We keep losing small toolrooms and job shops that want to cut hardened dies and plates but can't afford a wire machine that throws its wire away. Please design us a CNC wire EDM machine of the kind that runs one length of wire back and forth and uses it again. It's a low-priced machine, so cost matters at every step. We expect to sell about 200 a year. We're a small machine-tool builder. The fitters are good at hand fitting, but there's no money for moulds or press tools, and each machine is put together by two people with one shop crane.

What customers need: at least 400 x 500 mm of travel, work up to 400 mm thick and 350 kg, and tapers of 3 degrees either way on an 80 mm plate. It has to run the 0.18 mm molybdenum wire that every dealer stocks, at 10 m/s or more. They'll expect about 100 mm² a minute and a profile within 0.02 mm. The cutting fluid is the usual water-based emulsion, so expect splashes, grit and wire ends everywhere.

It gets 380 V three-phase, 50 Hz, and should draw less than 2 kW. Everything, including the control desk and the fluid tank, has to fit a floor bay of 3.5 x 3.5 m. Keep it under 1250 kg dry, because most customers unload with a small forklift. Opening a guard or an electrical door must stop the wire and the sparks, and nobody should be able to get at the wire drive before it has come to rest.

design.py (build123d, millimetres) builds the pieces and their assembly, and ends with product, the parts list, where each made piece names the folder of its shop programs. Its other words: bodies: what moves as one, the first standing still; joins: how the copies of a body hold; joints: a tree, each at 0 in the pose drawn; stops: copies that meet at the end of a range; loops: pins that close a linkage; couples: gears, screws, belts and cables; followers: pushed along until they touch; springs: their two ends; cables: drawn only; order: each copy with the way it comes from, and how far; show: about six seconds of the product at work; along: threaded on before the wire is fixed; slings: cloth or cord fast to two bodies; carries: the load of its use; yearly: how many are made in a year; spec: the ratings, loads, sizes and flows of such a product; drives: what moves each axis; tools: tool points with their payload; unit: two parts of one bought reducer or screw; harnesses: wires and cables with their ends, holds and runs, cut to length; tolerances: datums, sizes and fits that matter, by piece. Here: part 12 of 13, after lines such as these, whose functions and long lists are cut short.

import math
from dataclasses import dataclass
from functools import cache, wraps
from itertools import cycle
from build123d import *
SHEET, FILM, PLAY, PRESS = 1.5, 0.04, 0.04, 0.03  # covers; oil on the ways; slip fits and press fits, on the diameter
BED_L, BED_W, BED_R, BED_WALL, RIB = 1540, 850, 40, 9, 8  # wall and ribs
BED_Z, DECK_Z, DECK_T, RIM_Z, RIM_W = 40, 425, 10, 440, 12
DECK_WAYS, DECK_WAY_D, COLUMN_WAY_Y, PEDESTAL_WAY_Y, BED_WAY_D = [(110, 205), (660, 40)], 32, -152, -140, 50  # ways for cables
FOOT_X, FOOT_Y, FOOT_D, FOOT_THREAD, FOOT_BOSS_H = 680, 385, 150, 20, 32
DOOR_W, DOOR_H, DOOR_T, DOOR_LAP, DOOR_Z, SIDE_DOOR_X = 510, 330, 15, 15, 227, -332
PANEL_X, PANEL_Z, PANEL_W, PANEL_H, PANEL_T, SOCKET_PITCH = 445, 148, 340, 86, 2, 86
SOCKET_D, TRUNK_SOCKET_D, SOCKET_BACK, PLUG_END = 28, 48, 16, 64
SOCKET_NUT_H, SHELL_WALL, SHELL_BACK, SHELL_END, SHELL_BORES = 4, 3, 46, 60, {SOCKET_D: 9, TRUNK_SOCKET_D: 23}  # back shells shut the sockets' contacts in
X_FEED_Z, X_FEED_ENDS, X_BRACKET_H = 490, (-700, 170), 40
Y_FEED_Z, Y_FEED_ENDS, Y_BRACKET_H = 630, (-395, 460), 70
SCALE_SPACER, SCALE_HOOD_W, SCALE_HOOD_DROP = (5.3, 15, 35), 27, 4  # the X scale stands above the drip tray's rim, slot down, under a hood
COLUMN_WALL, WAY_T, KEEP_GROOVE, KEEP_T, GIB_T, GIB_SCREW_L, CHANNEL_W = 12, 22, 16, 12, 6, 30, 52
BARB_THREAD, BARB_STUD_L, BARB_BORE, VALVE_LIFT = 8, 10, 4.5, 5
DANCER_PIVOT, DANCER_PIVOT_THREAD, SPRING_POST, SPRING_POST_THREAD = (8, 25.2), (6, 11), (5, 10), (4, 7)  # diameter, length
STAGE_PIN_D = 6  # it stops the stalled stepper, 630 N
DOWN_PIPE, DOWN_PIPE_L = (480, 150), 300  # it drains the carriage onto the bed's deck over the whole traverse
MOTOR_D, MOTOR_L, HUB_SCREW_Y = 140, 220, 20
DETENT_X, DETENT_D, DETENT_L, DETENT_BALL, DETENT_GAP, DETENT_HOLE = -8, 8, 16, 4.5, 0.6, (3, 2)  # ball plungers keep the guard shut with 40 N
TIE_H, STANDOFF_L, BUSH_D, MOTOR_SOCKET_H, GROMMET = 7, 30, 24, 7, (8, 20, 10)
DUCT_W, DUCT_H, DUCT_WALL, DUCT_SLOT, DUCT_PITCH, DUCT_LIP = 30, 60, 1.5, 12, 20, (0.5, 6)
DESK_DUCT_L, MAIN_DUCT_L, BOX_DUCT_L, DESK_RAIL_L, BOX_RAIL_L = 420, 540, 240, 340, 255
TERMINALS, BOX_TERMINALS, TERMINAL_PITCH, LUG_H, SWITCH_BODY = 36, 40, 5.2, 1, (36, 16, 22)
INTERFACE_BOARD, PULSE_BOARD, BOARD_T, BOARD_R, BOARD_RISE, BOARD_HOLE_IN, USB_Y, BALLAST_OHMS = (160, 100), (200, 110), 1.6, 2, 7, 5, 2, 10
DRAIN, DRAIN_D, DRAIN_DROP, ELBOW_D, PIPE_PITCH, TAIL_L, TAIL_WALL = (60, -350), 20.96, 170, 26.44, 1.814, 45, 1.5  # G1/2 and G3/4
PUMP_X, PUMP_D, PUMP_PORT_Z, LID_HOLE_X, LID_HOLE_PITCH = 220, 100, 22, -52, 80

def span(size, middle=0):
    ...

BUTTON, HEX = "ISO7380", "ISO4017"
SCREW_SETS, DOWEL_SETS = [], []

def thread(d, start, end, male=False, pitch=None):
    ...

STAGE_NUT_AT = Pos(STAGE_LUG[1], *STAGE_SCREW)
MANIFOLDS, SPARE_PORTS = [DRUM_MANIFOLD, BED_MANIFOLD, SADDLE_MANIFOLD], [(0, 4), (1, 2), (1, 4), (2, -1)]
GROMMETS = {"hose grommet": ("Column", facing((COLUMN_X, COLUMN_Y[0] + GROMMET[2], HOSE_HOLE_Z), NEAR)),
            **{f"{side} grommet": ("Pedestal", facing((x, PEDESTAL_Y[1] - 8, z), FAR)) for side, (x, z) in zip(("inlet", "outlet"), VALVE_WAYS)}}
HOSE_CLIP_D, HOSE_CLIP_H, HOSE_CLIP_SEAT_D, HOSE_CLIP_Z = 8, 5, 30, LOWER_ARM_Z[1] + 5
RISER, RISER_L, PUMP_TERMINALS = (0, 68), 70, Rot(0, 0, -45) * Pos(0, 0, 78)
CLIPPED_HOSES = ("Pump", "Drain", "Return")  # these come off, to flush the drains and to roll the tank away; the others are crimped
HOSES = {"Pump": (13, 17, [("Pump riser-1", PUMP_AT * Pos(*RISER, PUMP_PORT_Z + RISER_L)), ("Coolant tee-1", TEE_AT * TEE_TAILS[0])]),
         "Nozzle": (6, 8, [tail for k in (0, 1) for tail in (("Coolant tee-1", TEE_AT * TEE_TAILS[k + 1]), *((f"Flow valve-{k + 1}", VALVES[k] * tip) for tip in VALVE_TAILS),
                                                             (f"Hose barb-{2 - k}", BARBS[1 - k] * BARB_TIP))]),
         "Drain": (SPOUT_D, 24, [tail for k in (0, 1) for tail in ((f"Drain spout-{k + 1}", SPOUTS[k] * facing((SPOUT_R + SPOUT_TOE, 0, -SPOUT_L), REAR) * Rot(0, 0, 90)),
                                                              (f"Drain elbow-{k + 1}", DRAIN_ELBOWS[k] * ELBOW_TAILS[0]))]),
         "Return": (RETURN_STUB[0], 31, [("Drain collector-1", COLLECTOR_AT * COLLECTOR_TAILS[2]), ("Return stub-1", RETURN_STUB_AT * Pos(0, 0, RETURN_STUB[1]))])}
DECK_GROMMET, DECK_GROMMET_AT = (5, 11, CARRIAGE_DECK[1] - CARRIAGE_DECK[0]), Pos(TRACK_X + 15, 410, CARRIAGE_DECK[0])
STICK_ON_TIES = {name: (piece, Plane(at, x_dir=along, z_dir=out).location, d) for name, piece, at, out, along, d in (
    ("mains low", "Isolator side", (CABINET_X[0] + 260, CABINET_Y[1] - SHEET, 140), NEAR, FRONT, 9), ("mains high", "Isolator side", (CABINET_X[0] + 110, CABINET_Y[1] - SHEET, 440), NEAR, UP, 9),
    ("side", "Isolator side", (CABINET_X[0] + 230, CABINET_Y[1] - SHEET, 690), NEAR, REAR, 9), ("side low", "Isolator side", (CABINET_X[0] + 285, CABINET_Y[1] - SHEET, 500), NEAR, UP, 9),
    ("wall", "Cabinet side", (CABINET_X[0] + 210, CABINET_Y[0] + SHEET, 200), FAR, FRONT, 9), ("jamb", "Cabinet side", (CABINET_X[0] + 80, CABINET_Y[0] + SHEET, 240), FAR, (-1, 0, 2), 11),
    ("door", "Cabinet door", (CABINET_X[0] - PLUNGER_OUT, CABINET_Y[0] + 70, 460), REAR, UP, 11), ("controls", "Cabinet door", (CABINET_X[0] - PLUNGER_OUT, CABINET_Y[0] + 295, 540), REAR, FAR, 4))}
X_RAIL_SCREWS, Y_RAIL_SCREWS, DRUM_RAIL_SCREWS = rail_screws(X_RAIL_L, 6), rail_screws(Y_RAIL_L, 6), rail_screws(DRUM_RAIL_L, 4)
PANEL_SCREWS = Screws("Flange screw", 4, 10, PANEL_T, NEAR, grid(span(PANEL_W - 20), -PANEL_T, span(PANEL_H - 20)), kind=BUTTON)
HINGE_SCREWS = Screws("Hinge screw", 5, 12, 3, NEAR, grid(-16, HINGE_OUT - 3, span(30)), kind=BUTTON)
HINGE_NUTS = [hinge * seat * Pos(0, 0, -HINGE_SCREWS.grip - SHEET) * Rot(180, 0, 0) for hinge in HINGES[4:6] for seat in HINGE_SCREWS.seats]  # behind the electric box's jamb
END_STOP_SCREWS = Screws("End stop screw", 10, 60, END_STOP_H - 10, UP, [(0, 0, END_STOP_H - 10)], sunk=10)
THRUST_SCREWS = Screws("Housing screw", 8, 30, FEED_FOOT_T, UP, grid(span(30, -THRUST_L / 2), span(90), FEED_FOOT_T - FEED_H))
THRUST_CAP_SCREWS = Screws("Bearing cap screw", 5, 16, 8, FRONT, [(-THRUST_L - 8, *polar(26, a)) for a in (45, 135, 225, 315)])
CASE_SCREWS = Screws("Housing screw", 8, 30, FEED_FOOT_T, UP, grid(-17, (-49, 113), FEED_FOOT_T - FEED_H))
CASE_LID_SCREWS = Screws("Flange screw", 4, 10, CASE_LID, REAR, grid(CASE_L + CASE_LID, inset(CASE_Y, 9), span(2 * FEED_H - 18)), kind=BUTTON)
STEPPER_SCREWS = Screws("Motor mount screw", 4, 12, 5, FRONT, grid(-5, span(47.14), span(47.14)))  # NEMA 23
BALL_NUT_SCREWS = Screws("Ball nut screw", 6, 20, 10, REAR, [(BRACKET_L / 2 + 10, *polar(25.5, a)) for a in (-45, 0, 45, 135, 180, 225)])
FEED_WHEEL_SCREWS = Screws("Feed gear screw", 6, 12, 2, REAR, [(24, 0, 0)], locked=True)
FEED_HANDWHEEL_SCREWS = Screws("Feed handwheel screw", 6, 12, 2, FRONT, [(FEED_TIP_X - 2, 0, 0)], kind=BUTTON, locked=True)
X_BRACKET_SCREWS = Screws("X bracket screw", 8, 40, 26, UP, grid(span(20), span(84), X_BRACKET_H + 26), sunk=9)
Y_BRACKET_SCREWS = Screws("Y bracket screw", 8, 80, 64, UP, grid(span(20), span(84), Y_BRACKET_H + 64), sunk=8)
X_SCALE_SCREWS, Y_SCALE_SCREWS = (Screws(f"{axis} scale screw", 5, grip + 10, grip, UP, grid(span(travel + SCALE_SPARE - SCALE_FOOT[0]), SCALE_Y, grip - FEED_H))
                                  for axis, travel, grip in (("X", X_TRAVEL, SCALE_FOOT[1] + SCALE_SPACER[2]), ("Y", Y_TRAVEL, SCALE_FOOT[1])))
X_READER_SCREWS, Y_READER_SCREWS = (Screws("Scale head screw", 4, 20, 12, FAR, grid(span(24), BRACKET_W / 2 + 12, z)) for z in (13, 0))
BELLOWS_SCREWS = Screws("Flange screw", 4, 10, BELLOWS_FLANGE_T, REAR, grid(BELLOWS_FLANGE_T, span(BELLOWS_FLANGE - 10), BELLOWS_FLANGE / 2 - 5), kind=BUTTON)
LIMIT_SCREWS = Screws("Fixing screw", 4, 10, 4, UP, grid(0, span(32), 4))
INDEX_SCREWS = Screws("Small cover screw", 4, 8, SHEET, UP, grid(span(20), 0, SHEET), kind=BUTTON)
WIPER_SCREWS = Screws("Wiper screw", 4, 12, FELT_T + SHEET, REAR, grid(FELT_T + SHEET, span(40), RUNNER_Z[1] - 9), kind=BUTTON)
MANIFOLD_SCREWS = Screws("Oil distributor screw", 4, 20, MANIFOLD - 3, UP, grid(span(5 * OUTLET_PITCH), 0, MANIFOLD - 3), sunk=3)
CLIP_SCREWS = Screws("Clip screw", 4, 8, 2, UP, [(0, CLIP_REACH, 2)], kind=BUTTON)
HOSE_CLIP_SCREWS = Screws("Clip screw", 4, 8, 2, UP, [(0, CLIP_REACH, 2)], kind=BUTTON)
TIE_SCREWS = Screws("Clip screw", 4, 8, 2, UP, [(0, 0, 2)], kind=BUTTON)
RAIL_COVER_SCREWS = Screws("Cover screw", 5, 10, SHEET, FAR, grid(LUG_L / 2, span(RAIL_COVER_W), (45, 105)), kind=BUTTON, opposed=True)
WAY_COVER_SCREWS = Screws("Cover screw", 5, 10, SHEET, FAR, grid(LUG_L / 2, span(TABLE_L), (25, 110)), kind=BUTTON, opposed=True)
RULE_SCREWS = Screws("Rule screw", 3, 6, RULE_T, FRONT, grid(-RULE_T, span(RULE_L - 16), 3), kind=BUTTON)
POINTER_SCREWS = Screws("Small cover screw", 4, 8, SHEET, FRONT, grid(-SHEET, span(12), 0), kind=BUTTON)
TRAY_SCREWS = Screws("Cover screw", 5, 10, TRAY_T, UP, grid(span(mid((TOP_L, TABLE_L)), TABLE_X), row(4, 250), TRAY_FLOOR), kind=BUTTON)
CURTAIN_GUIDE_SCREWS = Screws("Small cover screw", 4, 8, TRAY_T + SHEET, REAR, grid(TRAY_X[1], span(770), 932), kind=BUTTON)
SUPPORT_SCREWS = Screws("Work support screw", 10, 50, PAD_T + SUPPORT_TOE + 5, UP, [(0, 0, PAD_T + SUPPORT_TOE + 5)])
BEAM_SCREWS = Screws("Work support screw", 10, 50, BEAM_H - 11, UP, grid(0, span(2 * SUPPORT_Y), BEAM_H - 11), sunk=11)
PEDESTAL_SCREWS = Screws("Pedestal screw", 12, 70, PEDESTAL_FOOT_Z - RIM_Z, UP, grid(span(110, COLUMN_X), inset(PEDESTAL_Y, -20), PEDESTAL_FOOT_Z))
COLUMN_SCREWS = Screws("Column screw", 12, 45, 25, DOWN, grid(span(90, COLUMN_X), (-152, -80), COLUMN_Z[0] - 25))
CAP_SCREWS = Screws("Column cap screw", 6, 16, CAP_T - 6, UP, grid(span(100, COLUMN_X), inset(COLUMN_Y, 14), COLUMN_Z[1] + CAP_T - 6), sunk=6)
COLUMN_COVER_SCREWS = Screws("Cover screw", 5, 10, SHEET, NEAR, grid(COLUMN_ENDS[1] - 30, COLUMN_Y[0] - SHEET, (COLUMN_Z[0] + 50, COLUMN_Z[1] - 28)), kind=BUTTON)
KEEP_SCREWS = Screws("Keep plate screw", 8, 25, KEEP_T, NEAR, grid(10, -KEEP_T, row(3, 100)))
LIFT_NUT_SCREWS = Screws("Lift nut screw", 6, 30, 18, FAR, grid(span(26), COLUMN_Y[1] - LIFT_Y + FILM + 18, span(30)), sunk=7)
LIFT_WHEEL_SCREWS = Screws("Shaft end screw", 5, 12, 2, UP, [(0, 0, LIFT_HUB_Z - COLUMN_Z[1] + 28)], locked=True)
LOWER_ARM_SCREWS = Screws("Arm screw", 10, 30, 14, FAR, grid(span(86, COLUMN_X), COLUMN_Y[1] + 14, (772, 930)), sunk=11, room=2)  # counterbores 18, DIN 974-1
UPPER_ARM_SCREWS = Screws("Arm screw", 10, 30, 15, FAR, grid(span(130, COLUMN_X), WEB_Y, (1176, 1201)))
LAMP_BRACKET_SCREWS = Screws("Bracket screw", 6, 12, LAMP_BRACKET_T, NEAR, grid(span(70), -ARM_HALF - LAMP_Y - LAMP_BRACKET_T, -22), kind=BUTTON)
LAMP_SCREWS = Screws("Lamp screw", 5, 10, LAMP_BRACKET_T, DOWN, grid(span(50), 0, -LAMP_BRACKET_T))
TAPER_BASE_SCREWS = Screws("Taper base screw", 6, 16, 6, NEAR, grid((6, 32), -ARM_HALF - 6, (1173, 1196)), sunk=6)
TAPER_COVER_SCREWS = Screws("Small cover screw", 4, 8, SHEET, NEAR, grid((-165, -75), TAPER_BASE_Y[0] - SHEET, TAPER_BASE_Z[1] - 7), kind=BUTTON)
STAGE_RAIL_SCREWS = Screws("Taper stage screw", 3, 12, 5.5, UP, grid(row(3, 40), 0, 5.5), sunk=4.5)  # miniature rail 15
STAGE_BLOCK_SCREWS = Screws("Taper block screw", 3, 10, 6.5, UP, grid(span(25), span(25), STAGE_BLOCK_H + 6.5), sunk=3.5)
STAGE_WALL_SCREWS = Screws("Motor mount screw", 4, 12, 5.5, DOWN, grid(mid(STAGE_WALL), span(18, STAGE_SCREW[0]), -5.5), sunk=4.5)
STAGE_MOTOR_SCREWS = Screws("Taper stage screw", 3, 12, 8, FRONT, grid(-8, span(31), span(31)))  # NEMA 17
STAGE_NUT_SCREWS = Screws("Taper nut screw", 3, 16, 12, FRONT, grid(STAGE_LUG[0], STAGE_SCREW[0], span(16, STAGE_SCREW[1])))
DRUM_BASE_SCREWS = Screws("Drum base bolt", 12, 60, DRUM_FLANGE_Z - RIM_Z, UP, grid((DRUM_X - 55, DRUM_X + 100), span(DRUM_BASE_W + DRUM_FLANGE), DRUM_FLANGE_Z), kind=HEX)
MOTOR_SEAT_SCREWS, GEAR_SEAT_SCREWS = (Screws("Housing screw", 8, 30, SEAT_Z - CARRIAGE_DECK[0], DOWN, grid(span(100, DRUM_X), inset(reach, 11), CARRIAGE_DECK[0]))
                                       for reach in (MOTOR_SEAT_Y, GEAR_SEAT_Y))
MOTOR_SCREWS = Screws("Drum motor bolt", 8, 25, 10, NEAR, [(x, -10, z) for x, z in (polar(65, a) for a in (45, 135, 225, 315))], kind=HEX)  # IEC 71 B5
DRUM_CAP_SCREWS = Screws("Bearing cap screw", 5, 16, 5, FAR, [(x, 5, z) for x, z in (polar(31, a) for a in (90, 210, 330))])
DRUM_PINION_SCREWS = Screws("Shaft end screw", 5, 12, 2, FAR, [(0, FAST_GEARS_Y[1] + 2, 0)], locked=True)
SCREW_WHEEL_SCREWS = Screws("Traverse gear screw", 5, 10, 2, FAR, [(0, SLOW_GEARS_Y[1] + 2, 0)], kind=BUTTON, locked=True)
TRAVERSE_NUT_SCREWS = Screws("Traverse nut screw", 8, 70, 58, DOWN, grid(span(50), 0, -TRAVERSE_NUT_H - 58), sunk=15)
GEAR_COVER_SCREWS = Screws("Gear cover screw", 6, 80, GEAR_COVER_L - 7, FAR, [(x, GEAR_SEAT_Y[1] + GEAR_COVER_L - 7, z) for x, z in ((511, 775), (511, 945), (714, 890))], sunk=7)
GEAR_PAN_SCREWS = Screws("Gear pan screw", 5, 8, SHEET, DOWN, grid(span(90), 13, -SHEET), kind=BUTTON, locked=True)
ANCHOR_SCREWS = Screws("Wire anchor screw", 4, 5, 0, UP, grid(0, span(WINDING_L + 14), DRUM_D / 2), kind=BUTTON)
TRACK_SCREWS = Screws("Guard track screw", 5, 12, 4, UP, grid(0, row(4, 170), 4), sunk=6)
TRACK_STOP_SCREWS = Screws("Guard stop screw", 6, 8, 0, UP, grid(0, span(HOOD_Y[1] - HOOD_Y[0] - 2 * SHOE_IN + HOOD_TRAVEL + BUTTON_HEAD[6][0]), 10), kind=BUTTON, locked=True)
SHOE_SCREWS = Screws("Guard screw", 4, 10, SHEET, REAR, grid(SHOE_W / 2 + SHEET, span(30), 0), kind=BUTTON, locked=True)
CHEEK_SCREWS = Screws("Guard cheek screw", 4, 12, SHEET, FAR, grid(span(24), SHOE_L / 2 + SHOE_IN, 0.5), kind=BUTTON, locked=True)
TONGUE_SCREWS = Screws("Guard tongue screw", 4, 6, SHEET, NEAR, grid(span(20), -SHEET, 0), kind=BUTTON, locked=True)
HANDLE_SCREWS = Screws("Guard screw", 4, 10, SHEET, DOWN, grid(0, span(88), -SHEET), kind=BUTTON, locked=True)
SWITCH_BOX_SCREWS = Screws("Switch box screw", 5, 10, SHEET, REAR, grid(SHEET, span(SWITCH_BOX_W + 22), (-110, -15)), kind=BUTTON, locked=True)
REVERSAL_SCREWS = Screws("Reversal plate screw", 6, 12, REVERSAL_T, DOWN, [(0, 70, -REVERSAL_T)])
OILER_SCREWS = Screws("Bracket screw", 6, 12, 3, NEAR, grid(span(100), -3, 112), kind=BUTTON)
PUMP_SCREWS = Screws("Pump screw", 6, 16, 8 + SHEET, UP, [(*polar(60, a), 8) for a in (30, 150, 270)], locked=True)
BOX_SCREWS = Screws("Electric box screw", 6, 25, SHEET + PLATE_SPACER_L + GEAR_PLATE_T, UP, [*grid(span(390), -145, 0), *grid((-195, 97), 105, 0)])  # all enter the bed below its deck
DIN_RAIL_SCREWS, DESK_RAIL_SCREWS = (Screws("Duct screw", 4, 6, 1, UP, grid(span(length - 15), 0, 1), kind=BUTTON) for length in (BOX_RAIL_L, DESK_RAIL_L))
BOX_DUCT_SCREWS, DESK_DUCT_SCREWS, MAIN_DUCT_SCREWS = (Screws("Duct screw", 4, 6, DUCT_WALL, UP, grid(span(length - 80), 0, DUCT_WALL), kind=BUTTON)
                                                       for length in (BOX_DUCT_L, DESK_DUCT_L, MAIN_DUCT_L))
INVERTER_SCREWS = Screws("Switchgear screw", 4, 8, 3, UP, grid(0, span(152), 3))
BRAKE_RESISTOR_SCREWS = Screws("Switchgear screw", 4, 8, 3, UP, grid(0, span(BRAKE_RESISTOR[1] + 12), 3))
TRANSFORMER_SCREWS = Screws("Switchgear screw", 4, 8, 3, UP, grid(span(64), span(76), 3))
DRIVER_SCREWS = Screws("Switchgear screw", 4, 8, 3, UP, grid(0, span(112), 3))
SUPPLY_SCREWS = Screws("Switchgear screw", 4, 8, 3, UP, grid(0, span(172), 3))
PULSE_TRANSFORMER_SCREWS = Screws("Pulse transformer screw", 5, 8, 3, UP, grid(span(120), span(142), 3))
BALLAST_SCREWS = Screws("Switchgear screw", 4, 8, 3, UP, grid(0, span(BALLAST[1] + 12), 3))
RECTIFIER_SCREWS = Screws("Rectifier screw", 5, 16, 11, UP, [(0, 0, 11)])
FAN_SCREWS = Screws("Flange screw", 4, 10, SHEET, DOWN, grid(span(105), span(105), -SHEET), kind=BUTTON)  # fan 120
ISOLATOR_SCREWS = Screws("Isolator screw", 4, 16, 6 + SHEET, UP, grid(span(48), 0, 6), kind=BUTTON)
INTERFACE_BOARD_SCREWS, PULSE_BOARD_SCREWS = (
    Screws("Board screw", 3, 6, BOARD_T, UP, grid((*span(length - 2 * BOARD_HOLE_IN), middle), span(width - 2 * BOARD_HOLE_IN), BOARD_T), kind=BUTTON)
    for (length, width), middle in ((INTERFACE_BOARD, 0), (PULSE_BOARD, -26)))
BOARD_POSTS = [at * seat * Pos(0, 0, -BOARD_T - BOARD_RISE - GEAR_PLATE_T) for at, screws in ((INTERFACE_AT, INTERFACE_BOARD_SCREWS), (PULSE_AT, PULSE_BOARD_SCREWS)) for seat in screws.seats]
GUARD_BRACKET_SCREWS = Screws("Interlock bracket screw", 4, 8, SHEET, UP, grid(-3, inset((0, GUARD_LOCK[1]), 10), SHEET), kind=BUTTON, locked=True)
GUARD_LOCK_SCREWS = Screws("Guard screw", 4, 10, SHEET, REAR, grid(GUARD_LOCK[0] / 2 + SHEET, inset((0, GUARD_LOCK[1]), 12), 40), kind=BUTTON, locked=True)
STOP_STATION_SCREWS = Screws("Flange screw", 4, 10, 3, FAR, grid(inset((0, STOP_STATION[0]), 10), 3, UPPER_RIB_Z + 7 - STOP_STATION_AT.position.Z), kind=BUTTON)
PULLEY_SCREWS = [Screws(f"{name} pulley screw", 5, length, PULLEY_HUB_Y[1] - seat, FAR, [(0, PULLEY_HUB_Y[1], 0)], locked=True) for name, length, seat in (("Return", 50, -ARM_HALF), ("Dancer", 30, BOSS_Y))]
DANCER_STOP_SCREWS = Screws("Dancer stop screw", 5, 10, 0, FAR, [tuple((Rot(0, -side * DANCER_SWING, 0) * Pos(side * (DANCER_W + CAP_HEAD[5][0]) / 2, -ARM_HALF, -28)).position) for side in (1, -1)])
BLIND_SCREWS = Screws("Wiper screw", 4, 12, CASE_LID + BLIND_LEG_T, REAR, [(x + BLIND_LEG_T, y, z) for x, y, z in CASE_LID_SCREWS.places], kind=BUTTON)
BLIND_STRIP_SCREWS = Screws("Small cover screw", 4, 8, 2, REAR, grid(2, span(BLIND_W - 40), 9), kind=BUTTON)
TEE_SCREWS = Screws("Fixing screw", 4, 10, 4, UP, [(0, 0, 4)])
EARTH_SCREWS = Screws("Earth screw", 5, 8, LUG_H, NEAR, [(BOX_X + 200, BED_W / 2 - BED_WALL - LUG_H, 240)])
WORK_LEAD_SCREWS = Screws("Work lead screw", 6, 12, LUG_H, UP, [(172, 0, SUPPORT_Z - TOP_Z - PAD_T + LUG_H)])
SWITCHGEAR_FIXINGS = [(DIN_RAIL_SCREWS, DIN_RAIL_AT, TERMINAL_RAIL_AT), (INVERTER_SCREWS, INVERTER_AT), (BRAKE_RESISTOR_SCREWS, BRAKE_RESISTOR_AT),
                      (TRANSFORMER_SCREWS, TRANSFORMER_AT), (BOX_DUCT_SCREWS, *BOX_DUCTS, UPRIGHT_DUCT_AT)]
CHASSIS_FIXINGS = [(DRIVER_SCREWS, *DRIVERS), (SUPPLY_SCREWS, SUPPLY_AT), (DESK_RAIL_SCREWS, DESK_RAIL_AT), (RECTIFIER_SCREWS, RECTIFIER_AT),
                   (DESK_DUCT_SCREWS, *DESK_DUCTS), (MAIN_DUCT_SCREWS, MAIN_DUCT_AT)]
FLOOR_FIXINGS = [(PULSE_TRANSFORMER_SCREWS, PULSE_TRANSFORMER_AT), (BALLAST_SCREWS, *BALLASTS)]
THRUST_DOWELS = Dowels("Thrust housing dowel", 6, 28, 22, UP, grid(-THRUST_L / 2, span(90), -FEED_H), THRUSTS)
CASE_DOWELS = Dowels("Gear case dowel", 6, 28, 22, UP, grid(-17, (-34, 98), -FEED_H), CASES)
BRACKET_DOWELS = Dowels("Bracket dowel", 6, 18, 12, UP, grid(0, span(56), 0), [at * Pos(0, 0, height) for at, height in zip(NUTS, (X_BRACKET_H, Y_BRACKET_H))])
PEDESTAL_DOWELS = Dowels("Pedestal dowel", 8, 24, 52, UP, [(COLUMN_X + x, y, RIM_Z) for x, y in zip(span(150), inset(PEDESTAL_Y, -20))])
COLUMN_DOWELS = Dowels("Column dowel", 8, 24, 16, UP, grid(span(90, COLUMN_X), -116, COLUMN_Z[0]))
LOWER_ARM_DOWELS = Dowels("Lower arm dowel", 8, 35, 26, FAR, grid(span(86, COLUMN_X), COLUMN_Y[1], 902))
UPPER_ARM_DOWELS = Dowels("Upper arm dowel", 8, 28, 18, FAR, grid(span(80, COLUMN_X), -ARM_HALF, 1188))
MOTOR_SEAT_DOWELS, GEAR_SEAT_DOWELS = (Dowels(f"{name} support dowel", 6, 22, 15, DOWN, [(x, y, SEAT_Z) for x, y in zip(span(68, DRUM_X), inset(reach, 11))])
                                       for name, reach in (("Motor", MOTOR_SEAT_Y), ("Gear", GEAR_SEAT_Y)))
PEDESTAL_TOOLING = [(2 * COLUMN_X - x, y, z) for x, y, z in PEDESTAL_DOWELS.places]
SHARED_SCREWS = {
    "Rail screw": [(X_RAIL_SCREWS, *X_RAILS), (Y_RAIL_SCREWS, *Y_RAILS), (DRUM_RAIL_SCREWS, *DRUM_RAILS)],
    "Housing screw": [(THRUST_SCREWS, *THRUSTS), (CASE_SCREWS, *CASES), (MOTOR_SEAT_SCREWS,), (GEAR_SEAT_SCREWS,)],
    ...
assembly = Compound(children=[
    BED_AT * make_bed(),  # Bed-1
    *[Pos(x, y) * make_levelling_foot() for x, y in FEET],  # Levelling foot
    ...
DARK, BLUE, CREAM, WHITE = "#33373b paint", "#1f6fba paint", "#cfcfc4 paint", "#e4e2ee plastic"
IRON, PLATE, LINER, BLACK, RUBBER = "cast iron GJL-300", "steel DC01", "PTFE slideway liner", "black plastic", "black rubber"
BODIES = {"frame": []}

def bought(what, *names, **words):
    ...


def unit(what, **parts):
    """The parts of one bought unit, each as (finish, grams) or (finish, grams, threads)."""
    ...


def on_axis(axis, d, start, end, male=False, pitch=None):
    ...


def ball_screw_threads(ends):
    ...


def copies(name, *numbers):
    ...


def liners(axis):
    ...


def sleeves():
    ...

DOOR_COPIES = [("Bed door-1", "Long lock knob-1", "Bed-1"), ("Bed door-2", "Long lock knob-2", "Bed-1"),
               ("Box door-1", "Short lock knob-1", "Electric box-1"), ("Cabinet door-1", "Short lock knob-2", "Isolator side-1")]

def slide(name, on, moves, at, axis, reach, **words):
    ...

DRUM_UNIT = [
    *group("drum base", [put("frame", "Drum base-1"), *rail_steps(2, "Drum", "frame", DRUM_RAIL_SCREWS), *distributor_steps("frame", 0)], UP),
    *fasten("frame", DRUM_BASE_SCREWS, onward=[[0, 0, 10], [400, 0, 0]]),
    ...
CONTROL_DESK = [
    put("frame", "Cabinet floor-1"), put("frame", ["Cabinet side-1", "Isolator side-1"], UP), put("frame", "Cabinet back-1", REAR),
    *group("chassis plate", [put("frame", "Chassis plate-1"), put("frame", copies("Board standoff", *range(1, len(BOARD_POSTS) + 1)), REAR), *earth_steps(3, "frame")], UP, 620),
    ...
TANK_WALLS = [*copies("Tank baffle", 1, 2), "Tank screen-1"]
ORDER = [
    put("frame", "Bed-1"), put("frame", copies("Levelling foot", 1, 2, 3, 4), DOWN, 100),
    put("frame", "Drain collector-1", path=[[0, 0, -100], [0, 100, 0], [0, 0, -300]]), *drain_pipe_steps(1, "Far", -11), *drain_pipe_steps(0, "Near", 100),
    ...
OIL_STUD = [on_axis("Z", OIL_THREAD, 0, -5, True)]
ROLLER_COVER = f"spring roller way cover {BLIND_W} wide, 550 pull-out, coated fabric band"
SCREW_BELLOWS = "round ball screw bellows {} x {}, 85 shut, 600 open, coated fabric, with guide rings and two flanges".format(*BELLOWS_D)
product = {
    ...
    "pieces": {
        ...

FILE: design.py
        **{s.name: {"bought": f"{s.kind} M{s.d}x{s.length}" + " with thread lock" * s.locked, "finish": "zinc steel" if s.kind == HEX else "blackened steel"} for s in SCREW_SETS},
        **{s.name: {"bought": f"ISO2338 {s.d}x{s.length}"} for s in DOWEL_SETS},
        **bought("ISO4026 M4x6 with thread lock", "Feed pinion set screw"), **bought("ISO4026 M5x12 with thread lock", "Coupling set screw"),
        **bought("ISO4026 M5x10", "Cartridge set screw"), **bought(f"ISO4026 M6x{GIB_SCREW_L}", "Gib screw"),
        **bought("ISO7089 M10", "Work support washer"), **bought("ISO4032 M4", "Curtain guide nut"), **bought("ISO4032 M6", "Pump nut", "Gib nut", "Contact nut"), **bought("ISO4035 M4 with thread lock", "Guide wheel nut"),
        **bought("ISO4035 M8", "Castor nut"), **bought("ISO4035 M8x1", "Sensor nut"),
        **bought(f"hardened dowel pin ISO 8734, {STAGE_PIN_D} m6 x 30", "Taper stop pin", material="bearing steel 100Cr6", finish="steel"),
        **bought("BEARING 625", "Wheel bearing inner ring", "Wheel bearing outer ring"), **bought("BEARING 6001", "Traverse bearing inner ring", "Traverse bearing outer ring"),
        **bought("BEARING 6203", "Tail bearing inner ring", "Tail bearing outer ring"), **bought("BEARING 6204", "Drum bearing inner ring", "Drum bearing outer ring"),
        **unit("angular contact ball bearing 7203 B, 17 x 40 x 12", Thrust_bearing_inner_ring=("steel", 25), Thrust_bearing_outer_ring=("steel", 40)),
        **unit("thrust ball bearing 51102, 15 x 28 x 9", Lift_bearing_housing_washer=("steel", 12), Lift_bearing_shaft_washer=("steel", 11)),
        **unit("locknut KM3, M17 x 1, with thread lock", Feed_locknut=("blackened steel", 13, [on_axis("Z", 17, 0, 5, pitch=1)])),
        **unit("locknut KM2, M15 x 1", Lift_locknut=("blackened steel", 10, [on_axis("Z", 15, 0, 5, pitch=1)])),
        **bought("parallel key DIN 6885 A 4 x 4 x 12", "Lead screw key", material="steel C45", finish="steel"),
        **bought("parallel key DIN 6885 A 5 x 5 x 12", "Feed key", "Drum shaft key", material="steel C45", finish="steel"),
        **bought("parallel key DIN 6885 A 8 x 7 x 12", "Idler key", material="steel C45", finish="steel"),
        **bought("parallel key DIN 6885 A 8 x 7 x 16", "Drum disc key", material="steel C45", finish="steel"),
        **bought("large washer ISO 7094, 6.6 x 22 x 2", "Feed end washer", material="mild steel S235", finish="zinc steel"),
        **bought("large washer ISO 7094, 5.5 x 18 x 2", "Shaft end washer", material="mild steel S235", finish="zinc steel"),
        **bought("copper sealing washer DIN 7603 A, 8 x 12 x 1", "Sealing washer", material="copper", finish="copper"),
        **bought("spacer sleeve 6.4 x 14 x 10", "Plate spacer", material="mild steel S235", finish="zinc steel"),
        **unit("levelling mount 150, M20", Levelling_foot=("blackened steel", 2600, [on_axis("Z", FOOT_THREAD, BED_Z, 95, True)])),
        **unit("ball screw 25 x 4, 1007 long, ends machined", X_ball_screw=("steel", 3400, ball_screw_threads(X_FEED_ENDS)), X_ball_nut=("steel", 330)),
        **unit("ball screw 25 x 4, 992 long, ends machined", Y_ball_screw=("steel", 3350, ball_screw_threads(Y_FEED_ENDS)), Y_ball_nut=("steel", 330)),
        **unit("stepper motor NEMA 23, 76 long, 1.8 N m, 2.8 A", Feed_stepper=("black paint", 1050), Feed_stepper_shaft=("steel", 32)),
        **unit("stepper motor NEMA 17, 0.4 N m, 1.5 A, with lead screw 8 x 1 and anti-backlash nut", Taper_stepper=("black paint", 280, STAGE_MOTOR_SCREWS.threads()), Taper_lead_screw=("steel", 42),
               Taper_nut=("brass", 14, STAGE_NUT_SCREWS.threads(STAGE_NUT_AT))),
        **unit("miniature profile rail 15, 110 long, with long block", Taper_rail=("steel", 115), Taper_block=("steel", 90, STAGE_BLOCK_SCREWS.threads())),
        **unit("glass scale linear encoder, 450 travel, 0.005, 5 V, with splash hood and head bracket", X_scale=("aluminium", 830), X_scale_head=("black paint", 150)),
        **unit("glass scale linear encoder, 550 travel, 0.005, 5 V", Y_scale=("aluminium", 700), Y_scale_head=("black paint", 90)),
        **unit("disc handwheel 125, bore 14 keyed", Feed_handwheel=("chrome", 450)), **unit("dished handwheel 160, bore 12 keyed", Lift_handwheel=("chrome", 1300)),
        **unit("ball knob DIN 319, 32, M8", Ball_knob=(BLACK, 22, [on_axis("Y", 8, -15, 0)])),
        **unit(f"ball spring plunger M{DETENT_D} x {DETENT_L}, 18 to 31 N, with thread lock", Guard_detent=("stainless steel", 4, [on_axis("Z", DETENT_D, DETENT_GAP + DETENT_L, DETENT_GAP, True)])),
        **unit("bow handle 8 x 88, M4", Bow_handle=("chrome", 50, HANDLE_SCREWS.threads())),
        **unit("three-phase motor IEC 71 B5, 380 V 370 W, 1370 rpm, hexagon socket at the fan end", Drum_motor=(DARK, 6200), Drum_motor_shaft=("steel", 205)),
        **unit("jaw coupling 19, bores 14 keyed", Coupling_spider=("red plastic", 8),
               **{f"{side}_coupling_hub": ("aluminium", 80, [thread(5, (0, y, -20), (0, y, -7))]) for side, y in zip(("Motor", "Drum"), span(2 * HUB_SCREW_Y))}),

        **bought("molybdenum wire 0.18, 320 m", "Wire winding", material="molybdenum", finish="steel", grams=83),
        **bought("conical spring washer DIN 6796, 6.4 x 14 x 1.5, drawn flat as tightened", "Contact washer", material="stainless spring steel 301", finish="stainless steel"),
        **bought("carbide contact block 12 x 12 x 15", "Contact block", material="tungsten carbide", finish="steel", grams=25),
        **bought("ruby wire-aligning rod 3 x 22", "Aligner rod", finish="red plastic", grams=1),
        **bought("wave spring washer for bearing 625, 12 x 15.8, 2.5 high when free, 25 N at 1.5", "Wheel wave spring", material="spring steel", finish="steel", grams=0.3),
        **unit("ceramic wire guide pulley 40 with two sealed ball bearings, bore 5", Pulley_hub=("steel", 10), Pulley=("white plastic", 25)),
        **bought("spacer sleeve 5.3 x 12 x 25", "Pulley spacer", finish="zinc steel", grams=18),
        **unit("shoulder screw ISO 7379 8 x 25, M6", Dancer_pivot=("blackened steel", 16, [on_axis("Z", DANCER_PIVOT_THREAD[0], 0, -DANCER_PIVOT_THREAD[1], True)])),
        **unit("shoulder screw 5 x 10, M4", Spring_post=("blackened steel", 4, [on_axis("Z", SPRING_POST_THREAD[0], 0, -SPRING_POST_THREAD[1], True)])),
        **bought("spring pin ISO 8752 4 x 16", "Drum pin", finish="blackened steel", grams=1),
        **unit("guard locking safety switch, locked by spring, released by solenoid 24 V 0.11 A, 500 N, with screw terminals and gland", Guard_lock=(BLACK, 200, GUARD_LOCK_SCREWS.threads())),
        **unit("coded tongue actuator for the guard lock", Guard_tongue=("steel", 18, TONGUE_SCREWS.threads())),
        **unit("emergency stop button in its box, IP65, 2 NC, with screw terminals and gland", Stop_station=("#e0c020 plastic", 130), Stop_station_head=("red plastic", 12)),
        **unit(ROLLER_COVER, Roller_cover_case=("black paint", 520), Roller_cover_strip=("black paint", 30)),
        **unit(SCREW_BELLOWS, Bellows_flange=("aluminium", 20)), **bought(SCREW_BELLOWS, "Screw bellows", material="fabric", finish=RUBBER, grams=50),
        **bought("spacer sleeve {} x {} x {}".format(*SCALE_SPACER), "Scale spacer", material="mild steel S235", finish="zinc steel"),
        **bought(ROLLER_COVER, "Roller cover band", material="fabric", finish=RUBBER, grams=60),
        **bought("self-adhesive EPDM foam strip 8 x 18", "Box door seal", material="foam", finish=RUBBER, grams=35),
        **unit("motor protection breaker 3-pole 0.25 to 0.4 A, set to 0.3 A, with phase-failure trip and touch-proof terminals", Pump_breaker=("grey plastic", 260)),
        **unit("contactor 9 A, coil 24 V DC 0.1 A, with off-delay timer 2 s and touch-proof terminals", Drum_contactor=("grey plastic", 380)),
        **unit("cable gland M16 x 1.5, IP68, with sealing insert 2 x 3", Twin_gland=(BLACK, 9, [on_axis("Z", 16, 0, -8, True, 1.5)])),
        **bought("pleated curtain of coated cloth 150 x 16, 24 folds", "Curtain", material="fabric", finish="#26242b plastic", grams=60),
        **unit(f"hose barb M{BARB_THREAD} for 6 mm bore, with thread sealant", Hose_barb=("brass", 6, [on_axis("Z", BARB_THREAD, 0, -BARB_STUD_L, True)])),
        **unit("needle valve 4 mm with hose tails, stud M8", Flow_valve=("chrome", 70, [on_axis("Z", 8, 0, -10, True), on_axis("Z", 6, 30, 16)]),
               Flow_valve_knob=("chrome", 30, [on_axis("Z", 6, 36, 16, True)])),
        **unit("gooseneck machine lamp 24 V 5 W LED", Work_lamp=("black paint", 750, LAMP_SCREWS.threads())),
        **unit("hand-pull way oiler 0.5 L", Oiler=("#4a4a46 plastic", 600), Oiler_plunger=("chrome", 60), Oiler_cap=("#e0c020 plastic", 15)),
        **unit("six-way oil junction for 4 mm tube, with plugs", Oil_distributor=("brass", 190), Oil_plug=("brass", 1)),
        **unit("straight oil meter unit M6 for 4 mm tube", Oil_fitting=("brass", 8, OIL_STUD)), **unit("elbow oil meter unit M6 for 4 mm tube", Oil_elbow=("brass", 18, OIL_STUD)),
        **unit("grease nipple DIN 71412 A, M6", Grease_nipple=("zinc steel", 3, OIL_STUD)), **unit("grease nipple DIN 71412 C, M6", Angle_nipple=("zinc steel", 9, OIL_STUD)),
        **unit("tube clip 4 mm", Tube_clip=("zinc steel", 2)),
        **unit("screw-on cable tie mount 15 x 12, M4", Tie_mount=(BLACK, 1)), **unit(f"push-in cable bush {BUSH_D}", Cable_bush=(BLACK, 3)),
        **unit(f"push-in cable bush {BED_WAY_D}", Box_cable_bush=(BLACK, 6)), **unit(f"tube clip {HOSE_CLIP_D} mm", Hose_clip=("zinc steel", 4)),
        **bought("rubber grommet {} x {} x {}".format(*GROMMET), "Grommet", material="rubber NBR", finish=RUBBER),
        **bought("rubber grommet {} x {} x {}".format(*DECK_GROMMET), "Deck grommet", material="rubber NBR", finish=RUBBER),
        **unit(f"hexagon standoff M4 x {STANDOFF_L}, male and female", Standoff=("zinc steel", 12, [on_axis("Z", 4, 0, -7, True), on_axis("Z", 4, STANDOFF_L, STANDOFF_L - 9)])),
        **unit("inductive limit switch, block 18 x 18, 24 V, range 4, with M8 connector", Limit_switch=("#e0c020 plastic", 30)),
        **unit("inductive proximity sensor M8 x 1, 24 V 200 mA, range 2, make and break outputs, with M8 connector", Proximity_sensor=("chrome", 20, [on_axis("Z", 8, -15, 30, True, 1)])),
        **unit("emergency stop button 22, 2 NC", Stop_button_body=("#e0c020 plastic", 40, [on_axis("Z", 22, 0, -40, True, 1)]), Stop_button_head=("red plastic", 12),
               Stop_button_nut=(BLACK, 3, [on_axis("Z", 22, 0, 5, pitch=1)])),
        **unit("selector switch 16, 1 NO + 1 NC, 250 V 3 A", Selector_switch=(BLACK, 12, [on_axis("Z", 16, 0, -28, True, 1)]), Selector_switch_nut=(BLACK, 1, [on_axis("Z", 16, 0, 3, pitch=1)])),
        **unit("clip-in panel meter 100 V 10 A", Gap_meter=(BLACK, 50)),
        **unit("circular panel socket 28", Socket=("chrome", 40, [on_axis("Z", 28, 0, -16, True, 1), on_axis("Z", 28, 3, 14, True, 1)]), Socket_nut=("chrome", 8, [on_axis("Z", 28, 0, 4, pitch=1)])),
        **unit("circular cable plug 28", Plug=(BLACK, 60, [on_axis("Z", 28, 4, 14, pitch=1)])),
        **unit("circular panel socket 48, 55 contacts", Trunk_socket=("black paint", 160, [on_axis("Z", TRUNK_SOCKET_D, 0, -SOCKET_BACK, True, 1.5), on_axis("Z", TRUNK_SOCKET_D, 3, 14, True, 1.5)]),
               Trunk_socket_nut=("chrome", 20, [on_axis("Z", TRUNK_SOCKET_D, 0, 4, pitch=1.5)])),
        **unit("circular cable plug 48, 55 contacts", Trunk_plug=(BLACK, 190, [on_axis("Z", TRUNK_SOCKET_D, 4, 14, pitch=1.5)])),
        **unit("sealed back shell for socket 28, IP67, with cable gland 6 to 10", Back_shell=(BLACK, 22, [on_axis("Z", SOCKET_D, -PANEL_T - SOCKET_NUT_H, -SOCKET_BACK - 3, pitch=1)])),
        **unit("sealed back shell for socket 48, IP67, with gland and multi-hole insert", Trunk_back_shell=(BLACK, 45, [on_axis("Z", TRUNK_SOCKET_D, -PANEL_T - SOCKET_NUT_H, -SOCKET_BACK - 3, pitch=1.5)])),
        **bought("GLAND M16", "Gland", finish=BLACK), **bought("GLAND M12", "Small gland", finish=BLACK),
        **unit("conduit gland M32 x 1.5", Trunk_gland=(BLACK, 35, [on_axis("Z", 32, 0, -8, True, 1.5)])),
        **{name: {"bought": f"gland locknut M{d} x 1.5", "finish": BLACK, "grams": d / 4, "threads": [on_axis("Z", d, 0, 5, pitch=1.5)]}
           for name, d in (("Small gland nut", 12), ("Gland nut", 16), ("Trunk gland nut", 32))},
        **bought("STUD M5x12", "Earth stud"), **bought("CLINCH M5", "Clinch nut"), **bought("STANDOFF M3x10", "Board standoff"),
        **unit("nut M5 with captive toothed lock washer", Earth_nut=("zinc steel", 1.9, [on_axis("Z", 5, 0, 5)])),
        **unit("self-adhesive cable tie mount 28 x 28", **{"Stick-on mount": ("white plastic", 2)}),
        **unit("plunger interlock switch M12, 250 V 5 A", Interlock_switch=(BLACK, 35, [on_axis("Z", 12, -SHEET, 5, True, 1)]), Interlock_plunger=("steel", 6),
               Interlock_nut=("zinc steel", 1.3, [on_axis("Z", 12, 0, 3, pitch=1)])),
        **bought("steel door hinge 50", "Hinge leaf", "Hinge knuckle", material="mild steel S235", finish=DARK),
        **unit("quarter-turn cam lock 19 with wing knob, plain (long) or with key cylinder (short)", Lock_barrel=("chrome", 30, [on_axis("Y", 19, 0, 13, True, 1)]), Lock_nut=("zinc steel", 5, [on_axis("Z", 19, 0, 4, pitch=1)]),
               Plate_lock_barrel=("black paint", 75, [on_axis("Y", 19, 0, 13, True, 1)]), Long_lock_knob=("chrome", 45, [on_axis("Y", 6, DOOR_T + BED_WALL + 0.2, DOOR_T + BED_WALL + 3.2, True)]),
               Short_lock_knob=("chrome", 40, [on_axis("Y", 6, DOOR_T + SHEET + 0.2, DOOR_T + SHEET + 3.2, True)]), Lock_cam=("zinc steel", 18, [on_axis("Y", 6, 0, 3)])),
        **unit("swivel castor 36, stem M8", Castor_fork=("zinc steel", 60, [on_axis("Z", 8, 0, 7.5, True)]), Castor_wheel=(BLACK, 18)),
        **unit("immersion coolant pump 25 L/min with motor 380 V 90 W, 2800 rpm", Pump=("#6f7468 paint", 4300, [thread(16.66, (*RISER, PUMP_PORT_Z), (*RISER, 8), pitch=1.337)]),
               Pump_terminal_cover=("aluminium", 70), Pump_impeller=("steel", 300)),
        **unit("long hose tail G3/8 for 13 mm bore", Pump_riser=("zinc steel", 110, [on_axis("Z", 16.66, 0, -11, True, 1.337)])),
        **unit("hose manifold with tails 13, 6 and 6", Coolant_tee=("brass", 150)),
        **{f"{kind} hose sleeve": {"bought": f"worm-drive hose clip for hose {outside} x {inside}", "material": "stainless steel 304", "finish": "stainless steel"} if kind in CLIPPED_HOSES
           else {"bought": f"crimp sleeve for hose {outside} x {inside}", "material": "aluminium 6061-T6", "finish": "aluminium"} for kind, (inside, outside, _) in HOSES.items()},
        **unit("swept bulkhead hose elbow G3/4 for 19 mm bore", Drain_elbow=("brass", 140, [on_axis("Z", ELBOW_D, 0, -DECK_T, True, PIPE_PITCH)])),
        **bought("twin worm-drive hose clip for hose 24 x 19, 40 wide", "Pipe coupling", material="stainless steel 304", finish="stainless steel", grams=50),
        **bought("drop-in thimble strainer for a 16 drain, slots 2", "Drain strainer", material="stainless steel 304", finish="stainless steel"),
        **unit(f"galvanised pipe nipple R1/2 x {DOWN_PIPE_L}, with thread seal", Down_pipe=("zinc steel", 340, [on_axis("Z", DRAIN_D, DOWN_PIPE_L, DOWN_PIPE_L - 13, True, PIPE_PITCH)])),
        **unit("drain manifold G1/2 with tails 19, 19 and 25", Drain_collector=("brass", 490, [on_axis("Z", DRAIN_D, DRAIN_DROP - DECK_T - 8, DRAIN_DROP - DECK_T + 6, True, PIPE_PITCH)])),
        **{name: {"bought": f"DIN rail 35 x 7.5, {length} long", "material": "galvanised steel DX51D", "finish": "zinc steel"} for name, length in (("DIN rail", BOX_RAIL_L), ("Desk rail", DESK_RAIL_L))},
        **{name: {"bought": f"{what} {DUCT_W} x {DUCT_H}, {length} long", "material": "PVC", "finish": "grey plastic"}
           for kind, length in (("Box", BOX_DUCT_L), ("Desk", DESK_DUCT_L), ("Main", MAIN_DUCT_L)) for name, what in ((f"{kind} duct", "slotted wiring duct"), (f"{kind} duct lid", "lid of wiring duct"))},
        **bought(f"slotted wiring duct {DUCT_W} x {DUCT_H}, {BOX_DUCT_L} long", "Upright duct", material="PVC", finish="grey plastic"),
        **unit("lockable main switch 4-pole, 400 V 20 A, with earth terminal and touch-proof terminal covers", Isolator=("grey plastic", 160, ISOLATOR_SCREWS.threads()), Isolator_handle=(BLACK, 45)),
        **unit("circuit breaker 4-pole C10, 400 V, with touch-proof terminals", Main_breaker=("white plastic", 440)), **unit("bridge rectifier 400 V 35 A", Rectifier=("aluminium", 30)),
        **unit(f"aluminium-housed resistor {BALLAST_OHMS} ohm, rated 200 W", Ballast_resistor=("aluminium", 450)),
        **unit("axial fan 120 x 38 with finger guard and motor 230 V 18 W, 2600 rpm", Fan=("black paint", 430, FAN_SCREWS.threads()), Fan_rotor=(BLACK, 90)),
        **unit("circuit breaker 3-pole C6, 400 V, with touch-proof terminals", Circuit_breaker=("white plastic", 330)), **unit("contactor 9 A, coil 24 V DC 0.1 A, with touch-proof terminals", Contactor=("grey plastic", 320)),
        **unit("latching relay 24 V on socket", Reversing_relay=("grey plastic", 90)), **unit(f"terminal strip {TERMINALS} x 2.5 mm2, touch-proof, with bridges", Terminal_strip=("grey plastic", 260)),
        **unit(f"terminal strip {BOX_TERMINALS} x 2.5 mm2, touch-proof, with bridges", Box_terminal_strip=("grey plastic", 290)),
        **unit("frequency inverter 380 V 0.4 kW, with braking chopper, standstill relay and touch-proof terminals", Inverter=(BLACK, 900)), **unit("aluminium-housed resistor 750 ohm, rated 60 W", Braking_resistor=("aluminium", 170)),
        **unit("control transformer with touch-proof terminals, rectifier, primary fuses 0.5 A and secondary fuse 2 A, 380 V / 24 V DC, 100 VA", Control_transformer=("grey paint", 1900)),
        **unit("pulse supply transformer 380 / 65 V, 630 VA, with primary fuses 2.5 A and secondary fuse 10 A", Pulse_transformer=("grey paint", 9000)),
        **unit("stepper driver 36 V 3 A", Stepper_driver=("black paint", 280)), **unit("power supply 36 V 150 W", Power_supply=("aluminium", 600)),
        **unit("control computer 230 V 150 W", Computer=("black paint", 6000)), **unit("monitor 17 inch 230 V 25 W", Monitor=(BLACK, 3200)),
        **unit("USB keyboard", Keyboard=(BLACK, 500)), **unit("USB mouse", Mouse=(BLACK, 90)),
    },
    "bodies": BODIES,
    "joins": [
        *([a, b, "press"] for b, names in {
            "Bed-1": copies("Hole cap", 1, 2, 3, 4), "Drum tube-1": copies("Drum disc", 1, 2) + copies("Drum pin", 1, 2, 3, 4), "Lower arm-1": ["Contact post-1"], "Upper arm-1": ["Contact post-2", "Contact post-3", "Aligner post-1"],
            **{f"Contact post-{n}": [f"Contact stud-{n}"] for n in (1, 2, 3)},
            "Aligner post-1": copies("Aligner rod", 1, 2), "Column-1": ["Cable bush-1"], "Isolator side-1": copies("Cable bush", 2, 3),
            "Mounting plate-1": ["Earth stud-1"], "Electric box-1": ["Earth stud-2", "Box cable bush-1", *copies("Clinch nut", 1, 2, 3, 4)], "Box door-1": ["Earth stud-3"], "Cabinet door-1": ["Earth stud-5"],
            "Chassis plate-1": ["Earth stud-4", *copies("Board standoff", *range(1, len(BOARD_POSTS) + 1))],
            "Taper base-1": ["Taper stop pin-1"], "U slide-1": ["Taper stop pin-2"], "Drum shaft-1": ["Drum bearing inner ring-1"]}.items() for a in names),
        *([f"{s.name}-{k + 1}", holders[k // 2] + "-1", "press"] for s, *holders in (
            (THRUST_DOWELS, "Bed", "Saddle"), (CASE_DOWELS, "Bed", "Saddle"), (BRACKET_DOWELS, "X nut bracket", "Y nut bracket"), (PEDESTAL_DOWELS, "Bed"),
            (COLUMN_DOWELS, "Pedestal"), (LOWER_ARM_DOWELS, "Column"), (UPPER_ARM_DOWELS, "Column slide"), (MOTOR_SEAT_DOWELS, "Motor support"), (GEAR_SEAT_DOWELS, "Gear support"))
          for k in range(len(s.seats))),
        *([a, b, "weld"] for b, names in {  # MIG; the clips and the curtain guide are spot welded
            "Tray-1": [*copies("Drain spout", 1, 2), *copies("Guard clip", 1, 2, 3, 4), "Lower curtain guide-1"],
            "Tank shell-1": ["Tank front-1", "Tank rear-1", "Return stub-1", *TANK_WALLS, *copies("Tank skid", 1, 2)], "Tank front-1": ["Tank ledge-1"], "Tank rear-1": ["Tank ledge-2"],
            **{side: ["Cabinet floor-1", "Cabinet back-1", "Chassis plate-1", "Cabinet sill-1", "Cabinet lintel-1", "Desk top-1", *more]
               for side, more in (("Cabinet side-1", copies("Hinge leaf", 7, 8)), ("Isolator side-1", ["Desk shelf-1"]))},
            "Desk leg-1": ["Desk shelf-1", "Desk top-1"], "Electric box-1": ["Box sill-1", "Box lintel-1"],
            **{panel: copies("Hinge knuckle", 2 * k + 1, 2 * k + 2) for k, (panel, _, _) in enumerate(DOOR_COPIES)}}.items() for a in names),
        *([f"Oil plug-{n}", f"Oil distributor-{k + 1}", "crimp"] for n, (k, _) in enumerate(SPARE_PORTS, 1)),  # a nut screws each into the outlet's compression sleeve
        *([a, "DIN rail-1", "snap"] for a in ("Circuit breaker-1", "Drum contactor-1", "Pump breaker-1", "Contactor-1", "Reversing relay-1")), ["Box terminal strip-1", "DIN rail-2", "snap"],
        *([a, "Desk rail-1", "snap"] for a in ("Main breaker-1", "Contactor-2", "Terminal strip-1")),
        *([f"{kind} duct lid-{n}", f"{kind} duct-{n}", "snap"] for kind, count in (("Box", 2), ("Desk", 3), ("Main", 1)) for n in range(1, count + 1)), ["Box duct lid-3", "Upright duct-1", "snap"],
        *([f"Stick-on mount-{n}", f"{piece}-1", "glue"] for n, (piece, _, _) in enumerate(STICK_ON_TIES.values(), 1)),
        *([f"Grommet-{n}", f"{piece}-1", "press"] for n, (piece, _) in enumerate(GROMMETS.values(), 1)), ["Deck grommet-1", "Drum carriage-1", "press"],
        ["Tray-1", "Table-1", "glue"],  # it is screwed down on a bed of sealant, which also seals the screws
        *([sleeve, copy, "clamp" if sleeve.startswith(CLIPPED_HOSES) else "crimp"] for sleeve, copy, _ in sleeves()),
        *([f"Pipe coupling-{n}", b, "clamp"] for k, side in enumerate(("Near", "Far")) for n, fitting in enumerate((f"Drain elbow-{k + 1}", "Drain collector-1"), 2 * k + 1)
          for b in (fitting, f"{side} drain pipe-1")),
        *([a, b, "glue"] for a in copies("Curtain", 1, 2) for b in ("Arm collar-1", "Tray-1")), ["Box door seal-1", "Box door-1", "glue"], ["Gap meter-1", "Cabinet door-1", "clamp"], ["Wire winding-1", "Drum tube-1", "linked"],
        *(["Roller cover band-1", f"Roller cover {end}-1", "glue"] for end in ("case", "strip")),  # it comes bonded to its spring roller and into its end strip
        *(["Screw bellows-1", flange, "glue"] for flange in copies("Bellows flange", 1, 2)),  # it comes bonded to its flanges
        *([a, f"{slide}-1", "glue"] for axis, slide in zip("XY", ("Saddle", "Table")) for a in liners(axis)),  # epoxy
        ["Right splash panel-1", "Tray-1", "rests"], ["Left splash panel-1", "Tray-1", "rests"], *(["Tank lid-1", b, "rests"] for b in (*TANK_WALLS, *copies("Tank ledge", 1, 2))),
        *([a, "Tray-1", "rests"] for a in copies("Drain strainer", 1, 2)),
        ["Computer-1", "Desk shelf-1", "rests"], *([a, "Desk top-1", "rests"] for a in ("Monitor-1", "Keyboard-1", "Mouse-1")),
    ],
